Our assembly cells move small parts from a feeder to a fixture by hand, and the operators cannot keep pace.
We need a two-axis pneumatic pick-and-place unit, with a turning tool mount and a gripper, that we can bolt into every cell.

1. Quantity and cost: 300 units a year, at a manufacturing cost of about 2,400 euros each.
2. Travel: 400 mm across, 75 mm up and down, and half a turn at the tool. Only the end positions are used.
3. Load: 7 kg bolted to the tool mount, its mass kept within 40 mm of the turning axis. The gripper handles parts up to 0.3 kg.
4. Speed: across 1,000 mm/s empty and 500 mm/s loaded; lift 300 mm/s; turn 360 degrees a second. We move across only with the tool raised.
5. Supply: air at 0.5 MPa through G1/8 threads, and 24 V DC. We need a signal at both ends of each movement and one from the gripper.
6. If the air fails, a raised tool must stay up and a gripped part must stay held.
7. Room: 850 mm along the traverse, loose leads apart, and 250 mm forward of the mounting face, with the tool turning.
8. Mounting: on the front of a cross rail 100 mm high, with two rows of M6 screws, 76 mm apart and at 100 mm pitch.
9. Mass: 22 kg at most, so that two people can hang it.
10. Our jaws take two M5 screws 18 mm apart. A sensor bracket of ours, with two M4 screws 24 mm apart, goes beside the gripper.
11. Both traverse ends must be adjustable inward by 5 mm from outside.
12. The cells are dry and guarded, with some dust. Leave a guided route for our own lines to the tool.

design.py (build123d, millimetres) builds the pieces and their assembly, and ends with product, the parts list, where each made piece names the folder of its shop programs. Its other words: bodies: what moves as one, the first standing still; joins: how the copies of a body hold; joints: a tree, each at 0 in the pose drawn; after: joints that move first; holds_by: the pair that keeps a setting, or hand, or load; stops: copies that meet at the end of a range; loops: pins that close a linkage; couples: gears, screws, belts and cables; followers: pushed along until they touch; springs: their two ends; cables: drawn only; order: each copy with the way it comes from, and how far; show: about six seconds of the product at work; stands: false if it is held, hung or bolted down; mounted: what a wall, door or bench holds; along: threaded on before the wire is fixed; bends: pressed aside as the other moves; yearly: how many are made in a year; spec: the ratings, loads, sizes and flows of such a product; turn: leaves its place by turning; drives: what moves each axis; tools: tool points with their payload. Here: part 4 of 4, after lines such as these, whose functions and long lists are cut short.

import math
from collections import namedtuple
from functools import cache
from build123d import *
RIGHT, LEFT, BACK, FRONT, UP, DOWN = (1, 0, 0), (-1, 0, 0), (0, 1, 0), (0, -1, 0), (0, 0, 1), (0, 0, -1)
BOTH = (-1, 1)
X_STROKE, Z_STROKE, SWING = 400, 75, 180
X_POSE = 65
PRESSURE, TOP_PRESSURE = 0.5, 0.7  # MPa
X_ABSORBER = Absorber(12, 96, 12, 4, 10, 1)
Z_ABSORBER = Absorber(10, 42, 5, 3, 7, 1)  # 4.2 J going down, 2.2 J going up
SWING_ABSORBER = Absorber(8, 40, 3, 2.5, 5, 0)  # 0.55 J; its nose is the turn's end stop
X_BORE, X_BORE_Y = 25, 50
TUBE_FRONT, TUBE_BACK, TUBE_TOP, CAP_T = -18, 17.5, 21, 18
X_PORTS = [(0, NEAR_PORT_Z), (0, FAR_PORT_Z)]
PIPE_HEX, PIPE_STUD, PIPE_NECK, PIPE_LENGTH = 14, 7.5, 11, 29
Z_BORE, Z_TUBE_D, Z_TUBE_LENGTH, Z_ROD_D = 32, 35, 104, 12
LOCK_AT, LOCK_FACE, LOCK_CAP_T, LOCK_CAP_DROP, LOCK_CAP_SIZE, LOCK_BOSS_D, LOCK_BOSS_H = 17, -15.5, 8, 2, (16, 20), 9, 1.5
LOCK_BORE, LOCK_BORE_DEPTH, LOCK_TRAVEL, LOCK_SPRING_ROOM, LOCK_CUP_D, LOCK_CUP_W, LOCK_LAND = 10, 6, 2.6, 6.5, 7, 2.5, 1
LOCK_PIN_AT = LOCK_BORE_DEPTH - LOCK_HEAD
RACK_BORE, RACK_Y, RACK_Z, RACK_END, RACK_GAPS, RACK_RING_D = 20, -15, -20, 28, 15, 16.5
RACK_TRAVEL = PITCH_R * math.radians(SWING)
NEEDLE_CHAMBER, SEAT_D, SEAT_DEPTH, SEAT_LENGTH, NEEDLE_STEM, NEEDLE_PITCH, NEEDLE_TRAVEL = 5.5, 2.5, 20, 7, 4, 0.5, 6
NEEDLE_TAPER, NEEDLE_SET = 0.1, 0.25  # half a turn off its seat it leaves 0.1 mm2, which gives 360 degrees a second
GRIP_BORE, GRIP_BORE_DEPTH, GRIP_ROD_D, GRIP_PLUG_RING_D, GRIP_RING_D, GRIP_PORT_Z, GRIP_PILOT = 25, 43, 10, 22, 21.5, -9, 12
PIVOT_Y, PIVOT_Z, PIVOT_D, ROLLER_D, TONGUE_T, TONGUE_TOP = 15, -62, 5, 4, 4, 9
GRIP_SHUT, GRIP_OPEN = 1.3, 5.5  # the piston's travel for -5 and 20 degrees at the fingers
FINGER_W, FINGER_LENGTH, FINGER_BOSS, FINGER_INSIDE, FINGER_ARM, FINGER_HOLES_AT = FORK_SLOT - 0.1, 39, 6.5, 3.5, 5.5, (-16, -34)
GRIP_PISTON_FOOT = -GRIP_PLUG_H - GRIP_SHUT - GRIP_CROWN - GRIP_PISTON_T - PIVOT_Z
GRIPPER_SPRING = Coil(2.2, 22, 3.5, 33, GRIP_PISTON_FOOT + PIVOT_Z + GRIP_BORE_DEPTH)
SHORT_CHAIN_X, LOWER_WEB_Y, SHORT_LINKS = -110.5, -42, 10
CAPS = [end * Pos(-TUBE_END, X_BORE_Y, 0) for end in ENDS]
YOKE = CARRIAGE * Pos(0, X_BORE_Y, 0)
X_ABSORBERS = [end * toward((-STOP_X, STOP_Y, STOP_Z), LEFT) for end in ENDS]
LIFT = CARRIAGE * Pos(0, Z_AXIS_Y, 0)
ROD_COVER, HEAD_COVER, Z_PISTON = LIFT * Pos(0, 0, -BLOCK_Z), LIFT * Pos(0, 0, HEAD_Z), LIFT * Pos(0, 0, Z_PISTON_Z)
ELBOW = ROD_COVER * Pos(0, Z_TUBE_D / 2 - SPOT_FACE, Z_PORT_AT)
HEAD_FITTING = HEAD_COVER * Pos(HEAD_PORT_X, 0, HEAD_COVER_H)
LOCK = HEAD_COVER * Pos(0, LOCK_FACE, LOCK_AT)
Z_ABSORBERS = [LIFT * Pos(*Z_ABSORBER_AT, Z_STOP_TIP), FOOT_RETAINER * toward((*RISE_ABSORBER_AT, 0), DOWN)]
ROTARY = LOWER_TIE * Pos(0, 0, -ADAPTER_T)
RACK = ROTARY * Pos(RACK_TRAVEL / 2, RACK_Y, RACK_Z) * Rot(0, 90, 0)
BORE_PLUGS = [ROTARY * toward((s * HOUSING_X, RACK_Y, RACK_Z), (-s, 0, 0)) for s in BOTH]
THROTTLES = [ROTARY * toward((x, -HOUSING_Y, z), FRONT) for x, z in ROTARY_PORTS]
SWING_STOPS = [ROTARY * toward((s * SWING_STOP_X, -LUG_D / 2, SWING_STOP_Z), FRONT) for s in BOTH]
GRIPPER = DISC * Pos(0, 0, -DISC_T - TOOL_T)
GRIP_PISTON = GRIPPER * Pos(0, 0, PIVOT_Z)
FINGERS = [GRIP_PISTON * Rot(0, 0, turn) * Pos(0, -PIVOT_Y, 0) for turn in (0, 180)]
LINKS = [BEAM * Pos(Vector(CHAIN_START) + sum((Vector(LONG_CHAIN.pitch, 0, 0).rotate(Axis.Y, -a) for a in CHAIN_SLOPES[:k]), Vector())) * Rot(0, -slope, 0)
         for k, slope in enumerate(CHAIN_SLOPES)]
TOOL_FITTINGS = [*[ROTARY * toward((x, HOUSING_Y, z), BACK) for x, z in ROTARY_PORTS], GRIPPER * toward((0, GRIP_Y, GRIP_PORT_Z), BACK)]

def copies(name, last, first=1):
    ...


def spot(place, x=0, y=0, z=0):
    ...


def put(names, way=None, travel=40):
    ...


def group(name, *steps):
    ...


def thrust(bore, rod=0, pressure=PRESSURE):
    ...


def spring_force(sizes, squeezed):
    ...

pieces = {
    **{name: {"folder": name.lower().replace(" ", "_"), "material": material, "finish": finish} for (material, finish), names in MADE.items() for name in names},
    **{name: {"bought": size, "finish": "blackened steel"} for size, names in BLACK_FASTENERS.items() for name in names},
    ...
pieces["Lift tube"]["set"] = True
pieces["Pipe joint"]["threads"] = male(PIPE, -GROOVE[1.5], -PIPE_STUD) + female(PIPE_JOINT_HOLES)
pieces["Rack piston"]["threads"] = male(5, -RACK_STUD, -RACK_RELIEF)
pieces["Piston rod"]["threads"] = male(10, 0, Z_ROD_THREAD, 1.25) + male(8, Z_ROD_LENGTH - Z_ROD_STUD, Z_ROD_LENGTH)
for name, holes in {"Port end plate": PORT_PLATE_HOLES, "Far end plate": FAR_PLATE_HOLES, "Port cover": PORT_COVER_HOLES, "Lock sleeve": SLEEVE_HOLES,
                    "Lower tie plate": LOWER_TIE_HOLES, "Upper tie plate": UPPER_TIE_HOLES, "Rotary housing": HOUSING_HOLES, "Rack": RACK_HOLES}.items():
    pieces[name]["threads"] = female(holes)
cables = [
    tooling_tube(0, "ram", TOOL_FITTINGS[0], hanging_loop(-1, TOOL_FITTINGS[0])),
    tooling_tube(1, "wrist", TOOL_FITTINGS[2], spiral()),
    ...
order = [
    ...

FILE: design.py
    group("rotary table", put("Rotary table-1"), put("Stop lug-1", LEFT), put(copies("Tool dowel", 2), DOWN)),
    group("rotary unit", put("Rotary housing-1"), put(copies("Riser plug", 2), DOWN), put(["Lower bearing outer ring-1", "Lower bearing inner ring-1"], UP, 50),
          put("@rack", RIGHT, 100), put("Pinion shaft-1", UP, 80), put(["Upper bearing outer ring-1", "Upper bearing inner ring-1"], UP),
          put("Rotary adapter-1", UP), put(copies("Adapter screw", 4), UP), put("@left piston", LEFT, 70), put("@right piston", RIGHT),
          put("Cylinder switch-3", RIGHT, 70), put("Cylinder switch-4", LEFT, 70), put(copies("Switch screw", 4, 3), FRONT),
          put("@left plug", LEFT), put("Side cover-1", LEFT), put(copies("Side cover screw", 4), LEFT),
          put("@right plug", RIGHT), put("Side cover-2", RIGHT), put(copies("Side cover screw", 8, 5), RIGHT),
          {"put": ["Key-1"], "path": [[5, 0, 0], [0, 0, -40]]}, put("@rotary table", DOWN), put("Shaft washer-1", DOWN), put("Shaft screw-1", DOWN),
          *[step for k in (1, 2) for step in (put([f"Swing stop-{k}", f"Swing stop plunger-{k}"], FRONT, 50), put(f"Swing stop nut-{k}", FRONT),
                                              put([f"Throttle-{k}", f"Throttle needle-{k}"], FRONT))],
          put(copies("Small fitting", 5, 4), BACK), put("Sensor box-1", BACK), put(copies("Sensor box screw", 2), BACK), put(copies("Adapter dowel", 2), UP)),
    # The ram is built on the bench, where a straight driver reaches its screws. Its rods then go up through the
    # bushings, and the piston rod, turned by its flats, screws into the lower tie plate, where its jam nut locks it.
    group("ram", put("Lower tie plate-1"), put("Screw plug-3", FRONT), put(["Lift absorber-2", "Lift absorber plunger-2"], UP), put("Lift absorber nut-2", UP),
          put(copies("Guide rod", 2), UP), put(copies("Guide rod screw", 2), DOWN), put("@rotary unit", DOWN), put(copies("Tie plate screw", 4), UP)),
    group("lift", put("Guide block-1"), put("Foot retainer-1", DOWN), put(copies("Retainer screw", 4), DOWN),
          put(copies("Ball bushing", 2), UP, 90), put(copies("Bush spacer", 2), UP, 60), put(copies("Ball bushing", 4, 3), UP, 50),
          put("Top retainer-1", UP), put(copies("Retainer screw", 8, 5), UP), put("@lift cylinder", UP, 140), put("Nose nut-1", DOWN, 50),
          put("Elbow fitting-1", BACK), put("Rod nut-1", DOWN), put("@ram", DOWN, 210),
          put("Rod collar-1", UP), put("Collar screw-1", RIGHT), put("@upper tie", UP), put(copies("Guide rod screw", 4, 3), UP)),
    put("@lift", FRONT), put(copies("Guide block screw", 4), FRONT, 70),
    group("gripper piston", put("Gripper piston-1"), put("Gripper O-ring-1", UP), put("Small magnet-1", RIGHT)),
    group("gripper plug", put("Gripper plug-1"), put("Gripper plug O-ring-1", DOWN)),
    group("gripper", put("Gripper body-1"), put("Gripper spring-1", UP, 50), put("@gripper piston", UP, 80), put("Needle roller-1", RIGHT),
          put("Finger-1", FRONT), put("Finger-2", BACK), put(copies("Pivot pin", 2), RIGHT), put("@gripper plug", UP),
          put("Cylinder switch-5", UP, 50), put("Switch screw-5", RIGHT), put("Small fitting-6", BACK), put("Tool plate-1", UP), put(copies("Gripper screw", 4), UP)),
    put("@gripper", DOWN), put(copies("Tool plate screw", 4), DOWN),
    *[{"put": [link], "in_place": "opened"} for link in copies("Chain link", len(LINKS)) + copies("Short chain link", SHORT_LINKS)],
    *[put([f"Lead plug-{k}", f"Lead plug nut-{k}"], FRONT) for k in range(1, 5)],
]

FINGER_RANGE = [s * math.ceil(10 * math.degrees(math.atan(travel / PIVOT_Y))) / 10 for s, travel in zip(BOTH, (GRIP_SHUT, GRIP_OPEN))]
INNER_RINGS = ["Lower bearing inner ring-1", "Upper bearing inner ring-1"]
NEEDLES = ["left needle", "right needle"]
NEEDLE_SHUT, NEEDLE_OPEN = (360 * (lift - NEEDLE_SET) / NEEDLE_PITCH for lift in (0, NEEDLE_TRAVEL))
X_LEFT, X_RIGHT = -X_STROKE / 2 - X_POSE, X_STROKE / 2 - X_POSE


def dip(grip):
    """Unlock, lower, work the fingers, raise and lock."""
    moves = [("lock", LOCK_TRAVEL, 0.1), ("lift", -Z_STROKE, 0.5), ("grip", grip, 0.3), ("lift", 0, 0.5), ("lock", 0, 0.1)]
    return [{"move": {joint: to}, "seconds": seconds} for joint, to, seconds in moves]


product = {
    "name": "Two-axis pneumatic pick-and-place unit",
    "yearly": 300,
    "pieces": pieces,
    "bodies": {
        "frame": ["Frame-1"],
        "carriage": ["Slider-1", *copies("Ball block", 4), *copies("Ball block screw", 16), *copies("Coupling plate", 2), *copies("Coupling screw", 4),
                     *copies("Slider dowel", 2), *copies("Magnet", 2), "Yoke-1", *copies("Traverse piston", 2), *copies("Piston pin", 2), *copies("Cup seal", 2),
                     "Cylinder table-1", *copies("Yoke screw", 4), "Wiper-1", *copies("Strip presser", 2), *copies("Presser spring", 2),
                     "Joining plate-1", *copies("Joining screw", 4), *copies("Block dowel", 2), "Moving end-1", *copies("Moving end screw", 4),
                     *copies("Lift switch", 2), *copies("Lift switch screw", 2), "Guide block-1", *copies("Guide block screw", 4), *copies("Ball bushing", 4),
                     *copies("Bush spacer", 2), "Top retainer-1", "Foot retainer-1", *copies("Retainer screw", 8), "Rod cover-1", "Rod bush-1", "Rod seal-1",
                     "Nose nut-1", "Lift tube-1", *copies("Tube O-ring", 2), "Head cover-1", "Lock spring-1", "Lock cap-1", *copies("Lock cap screw", 4),
                     "Large fitting-3", "Elbow fitting-1", "Screw plug-2", "Chain arm-1", *copies("Chain arm screw", 2), "Chain bar-1", *copies("Chain bar screw", 2),
                     "Lower bracket-1", *copies("Lower bracket screw", 2), "Chain end-1", *copies("Chain end screw", 8, 5), *copies("Chain end nut", 8, 5),
                     *copies("Short chain link", SHORT_LINKS)],
        "lock pin": ["Lock pin-1", "Lock cup seal-1"],
        "ram": ["Lower tie plate-1", "Upper tie plate-1", "Rod collar-1", "Collar screw-1", *copies("Guide rod", 2), *copies("Guide rod screw", 4), "Piston rod-1", "Lift piston-1", "Piston seal-1", "Wear ring-1",
                "Stud O-ring-1", "Bumper-1", "Lock sleeve-1", "Rod nut-1", "Screw plug-3", "Lift stop-1", "Lift stop nut-1", *copies("Lift absorber", 2), *copies("Lift absorber nut", 2),
                *copies("Magnet", 4, 3), "Upper bracket-1", *copies("Upper bracket screw", 3), "Chain eye end-1", *copies("Chain end screw", 4),
                *copies("Chain end nut", 4), "Rotary adapter-1", *copies("Adapter dowel", 2), "Sensor box-1", *copies("Sensor box screw", 2),
                *copies("Tie plate screw", 4), "Rotary housing-1", *copies("Adapter screw", 4), "Lower bearing outer ring-1", "Upper bearing outer ring-1", *copies("Bore plug", 2),
                *copies("Plug O-ring", 2), *copies("Side cover", 2), *copies("Side cover screw", 8), *copies("Riser plug", 2), *copies("Throttle", 2),
                *copies("Swing stop", 2), *copies("Swing stop nut", 2), *copies("Small fitting", 5, 4), *copies("Cylinder switch", 4, 3),
                *copies("Switch screw", 4, 3), *copies("Lead plug", 4, 3), *copies("Lead plug nut", 4, 3)],
        "rack": ["Rack-1", *copies("Rack piston", 2), *copies("Rack O-ring", 2), "Rack magnet-1"],
        "wrist": ["Pinion shaft-1", *INNER_RINGS, "Key-1", "Rotary table-1", "Stop lug-1", "Shaft washer-1", "Shaft screw-1", "Tool plate-1",
                  *copies("Tool dowel", 2), *copies("Tool plate screw", 4), "Gripper body-1", *copies("Gripper screw", 4), "Gripper plug-1", "Gripper plug O-ring-1",
                  "Gripper spring-1", *copies("Pivot pin", 2), "Small fitting-6", "Cylinder switch-5", "Switch screw-5"],
        "gripper piston": ["Gripper piston-1", "Gripper O-ring-1", "Needle roller-1", "Small magnet-1"],
        "front finger": ["Finger-1"], "rear finger": ["Finger-2"],
        "left plunger": ["Absorber plunger-1"], "right plunger": ["Absorber plunger-2"], "lift plunger": ["Lift absorber plunger-1"],
        "rise plunger": ["Lift absorber plunger-2"], "left swing plunger": ["Swing stop plunger-1"], "right swing plunger": ["Swing stop plunger-2"],
        "left needle": ["Throttle needle-1"], "right needle": ["Throttle needle-2"],
    },
    "joins": [  # the fixing screws, the rack pistons' studs and the lock sleeve are also set in thread locker
        *[[pin, "Yoke-1", "press"] for pin in copies("Piston pin", 2)], *[[pin, "Joining plate-1", "press"] for pin in copies("Slider dowel", 2) + copies("Block dowel", 2)],
        *[[pin, "Far cover-1", "press"] for pin in copies("Cylinder pin", 2)], *[[pin, "Rotary adapter-1", "press"] for pin in copies("Adapter dowel", 2)],
        *[[pin, "Rotary table-1", "press"] for pin in [*copies("Tool dowel", 2), "Stop lug-1"]], *[[pin, "Gripper body-1", "press"] for pin in copies("Pivot pin", 2)],
        *[[inner, "Pinion shaft-1", "press"] for inner in INNER_RINGS],
        ["Belt pin-1", "Port cover-1", "press"], ["Belt pin-2", "Far cover-1", "press"],
        ["Needle roller-1", "Gripper piston-1", "press"], ["Rod bush-1", "Rod cover-1", "press"],
        ["Rod collar-1", "Guide rod-2", "press"],  # by its screw
        ["Lift tube-1", "Rod cover-1", "crimp"], ["Lift tube-1", "Head cover-1", "crimp"], ["Bumper-1", "Lift piston-1", "glue"],
        *[[name, host, "glue"] for name, host in zip(copies("Magnet", 4), ["Slider-1"] * 2 + ["Upper tie plate-1"] * 2)],
        ["Rack magnet-1", "Rack-1", "glue"], ["Small magnet-1", "Gripper piston-1", "glue"],
        *[[a, b, "linked"] for a, b in zip(copies("Chain link", len(LINKS)), ["Chain foot-1", *copies("Chain link", len(LINKS))])],
        *[[a, b, "linked"] for a, b in zip(copies("Short chain link", SHORT_LINKS), ["Chain end-1", *copies("Short chain link", SHORT_LINKS)])],
    ],

    "joints": [
        {"name": "traverse", "type": "slide", "on": "frame", "moves": "carriage", "at": spot(YOKE), "axis": RIGHT, "range": [X_LEFT, X_RIGHT]},
        {"name": "lock", "type": "slide", "on": "carriage", "moves": "lock pin", "at": spot(LOCK), "axis": FRONT, "range": [0, LOCK_TRAVEL]},
        {"name": "lift", "type": "slide", "on": "carriage", "moves": "ram", "at": spot(LIFT), "axis": UP, "range": [-Z_STROKE, 0], "after": {"lock": LOCK_TRAVEL}},
        {"name": "turn", "type": "hinge", "on": "ram", "moves": "wrist", "at": spot(ROTARY, z=RACK_Z), "axis": DOWN, "range": [0, SWING]},
        {"name": "rack", "type": "slide", "on": "ram", "moves": "rack", "at": spot(RACK), "axis": LEFT, "range": [0, RACK_TRAVEL]},
        {"name": "grip", "type": "slide", "on": "wrist", "moves": "gripper piston", "at": spot(GRIP_PISTON), "axis": DOWN, "range": [-GRIP_SHUT, GRIP_OPEN]},
        *[{"name": name, "type": "hinge", "on": "wrist", "moves": name, "at": spot(place), "axis": axis, "range": FINGER_RANGE}
          for name, place, axis in zip(("front finger", "rear finger"), FINGERS, (LEFT, RIGHT))],
        *[{"name": name, "type": "slide", "on": "frame", "moves": name, "at": spot(place), "axis": axis, "range": [0, X_ABSORBER.stroke]}
          for name, place, axis in zip(("left plunger", "right plunger"), X_ABSORBERS, (LEFT, RIGHT))],
        {"name": "lift plunger", "type": "slide", "on": "ram", "moves": "lift plunger", "at": spot(Z_ABSORBERS[0]), "axis": UP, "range": [0, Z_ABSORBER.stroke]},
        {"name": "rise plunger", "type": "slide", "on": "ram", "moves": "rise plunger", "at": spot(Z_ABSORBERS[1]), "axis": DOWN, "range": [-Z_ABSORBER.stroke, 0]},
        *[{"name": name, "type": "slide", "on": "ram", "moves": name, "at": spot(place), "axis": FRONT, "range": [-pressed, SWING_ABSORBER.stroke - pressed]}
          for name, place, pressed in zip(("left swing plunger", "right swing plunger"), SWING_STOPS, (SWING_ABSORBER.stroke, 0))],
        *[{"name": name, "type": "screw", "on": "ram", "moves": name, "at": spot(place), "axis": FRONT, "pitch": NEEDLE_PITCH, "range": [NEEDLE_SHUT, NEEDLE_OPEN],
           "holds_by": [f"Throttle-{k}", f"Throttle needle-{k}"]} for k, name, place in zip((1, 2), NEEDLES, THROTTLES)],
    ],
    "stops": [
        {"joint": "traverse", "at": X_LEFT, "between": ["Coupling plate-1", "Stop bolt-1"]},
        {"joint": "traverse", "at": X_RIGHT, "between": ["Coupling plate-2", "Stop bolt-2"]},
        {"joint": "lift", "at": -Z_STROKE, "between": ["Lift stop-1", "Top retainer-1"]},
        {"joint": "lift", "at": 0, "between": ["Bumper-1", "Head cover-1"]},
        {"joint": "lock", "at": 0, "between": ["Lock pin-1", "Head cover-1"]},
        {"joint": "lock", "at": LOCK_TRAVEL, "between": ["Lock pin-1", "Lock cap-1"]},
        {"joint": "turn", "at": 0, "between": ["Stop lug-1", "Swing stop-1"]},
        {"joint": "turn", "at": SWING, "between": ["Stop lug-1", "Swing stop-2"]},
        *[{"joint": name, "at": NEEDLE_SHUT, "between": [needle, "Rotary housing-1"]} for name, needle in zip(NEEDLES, copies("Throttle needle", 2))],
        {"joint": "grip", "at": -GRIP_SHUT, "between": ["Gripper piston-1", "Gripper plug-1"]},
        {"joint": "grip", "at": GRIP_OPEN, "between": ["Gripper piston-1", "Gripper body-1"]},
    ],
    "loops": [{"between": [finger, "gripper piston"], "type": "slot", "at": spot(GRIP_PISTON), "axis": RIGHT, "along": BACK} for finger in ("front finger", "rear finger")],
    "couples": [{"follows": "rack", "drive": "turn", "ratio": RACK_TRAVEL / SWING, "between": ["Rack-1", "Pinion shaft-1"]}],
    "followers": [{"joint": "left plunger", "between": ["Absorber plunger-1", "Coupling plate-1"], "toward": -1},
                  {"joint": "right plunger", "between": ["Absorber plunger-2", "Coupling plate-2"], "toward": -1},
                  {"joint": "lift plunger", "between": ["Lift absorber plunger-1", "Top retainer-1"], "toward": -1},
                  {"joint": "rise plunger", "between": ["Lift absorber plunger-2", "Foot retainer-1"], "toward": -1},
                  {"joint": "left swing plunger", "between": ["Swing stop plunger-1", "Stop lug-1"], "toward": -1},
                  {"joint": "right swing plunger", "between": ["Swing stop plunger-2", "Stop lug-1"], "toward": -1}],
    "bends": [*[["Seal belt-1", other] for other in ["Yoke-1", *copies("Traverse piston", 2), *copies("Cup seal", 2)]],
              *[["Dust strip-1", other] for other in ["Yoke-1", "Cylinder table-1", "Wiper-1", *copies("Strip presser", 2)]]],
    "springs": [{"copy": "Lock spring-1", "from": ["carriage", spot(LOCK, y=-LOCK_SPRING_ROOM)], "to": ["lock pin", spot(LOCK, y=LOCK_PIN_AT)]},
                {"copy": "Gripper spring-1", "from": ["wrist", spot(GRIPPER, z=-GRIP_BORE_DEPTH)], "to": ["gripper piston", spot(GRIP_PISTON, z=GRIP_PISTON_FOOT)]}],
    "drives": [
        {"joint": "traverse", "by": ["Slit tube-1", "Traverse piston-1"], "rated": thrust(X_BORE), "peak": thrust(X_BORE, 0, TOP_PRESSURE),
         "speed": 1000},
        {"joint": "lift", "by": ["Lift tube-1", "Lift piston-1"], "rated": thrust(Z_BORE, Z_ROD_D), "peak": thrust(Z_BORE, Z_ROD_D, TOP_PRESSURE),
         "speed": 300, "brake": True},  # the lock holds at the top of the stroke only
        {"joint": "rack", "by": ["Rotary housing-1", "Rack piston-1"], "rated": thrust(RACK_BORE), "peak": thrust(RACK_BORE, 0, TOP_PRESSURE),
         "speed": round(2 * RACK_TRAVEL)},  # at the table 1.57 N m and 360 degrees a second
        {"joint": "grip", "by": ["Gripper body-1", "Gripper piston-1"], "rated": thrust(GRIP_BORE) - spring_force(GRIPPER_SPRING, GRIP_OPEN),
         "peak": thrust(GRIP_BORE, 0, TOP_PRESSURE) - spring_force(GRIPPER_SPRING, GRIP_OPEN), "speed": 70},  # air opens, the spring closes
    ],
    "tools": [{"on": "Tool plate-1", "at": spot(GRIPPER), "payload_kg": 7},
              {"on": "Gripper body-1", "at": spot(GRIP_PISTON, z=-FINGER_LENGTH), "payload_kg": 0.3}],  # the hand's: 20 N a finger hold 8 N by friction
    "cables": cables,
    "order": order,
    "show": [
        {"move": {"traverse": X_LEFT, "grip": GRIP_OPEN}, "seconds": 1}, *dip(grip=0),
        {"move": {"traverse": X_RIGHT, "turn": SWING}, "seconds": 1.3}, *dip(grip=GRIP_OPEN),
        {"move": {"traverse": 0, "turn": 0, "grip": 0}, "seconds": 0.9},
    ],
    "stands": False,
    "mounted": ["Frame-1"],
    "spec": {
        "grams": 19300,
        "volts": 24,
        "loads": [{"in": "Slit tube-1", "bar": 10.5}, {"in": "Lift tube-1", "bar": 10.5}],  # proof pressure
        "mates": [["Pipe joint-1", "G1/8"], ["Pipe joint-2", "G1/8"], ["Port block-1", "G1/8"]],
        "flows": [{"of": "air", "bar": 10 * PRESSURE, "in": inlet, "out": chamber, "bore": 2, **valve} for inlet, chamber, valve in [
            *[(spot(CAPS[0], -CAP_T - PIPE_NECK, y, z), spot(cap, 40), {}) for (y, z), cap in zip(X_PORTS, CAPS)],
            (spot(ELBOW, y=8), spot(LIFT, x=11), {}), (spot(HEAD_FITTING, z=3), spot(HEAD_COVER, x=5, z=LOCK_AT), {}),
            *[(spot(fitting, z=3), spot(plug, x=9, z=8), {"open": {needle: NEEDLE_OPEN}, "shut": {needle: NEEDLE_SHUT}})
              for fitting, plug, needle in zip(TOOL_FITTINGS, BORE_PLUGS, NEEDLES)],
            (spot(TOOL_FITTINGS[2], z=3), spot(GRIPPER, y=-9, z=GRIP_PORT_Z), {})]],
    },
}
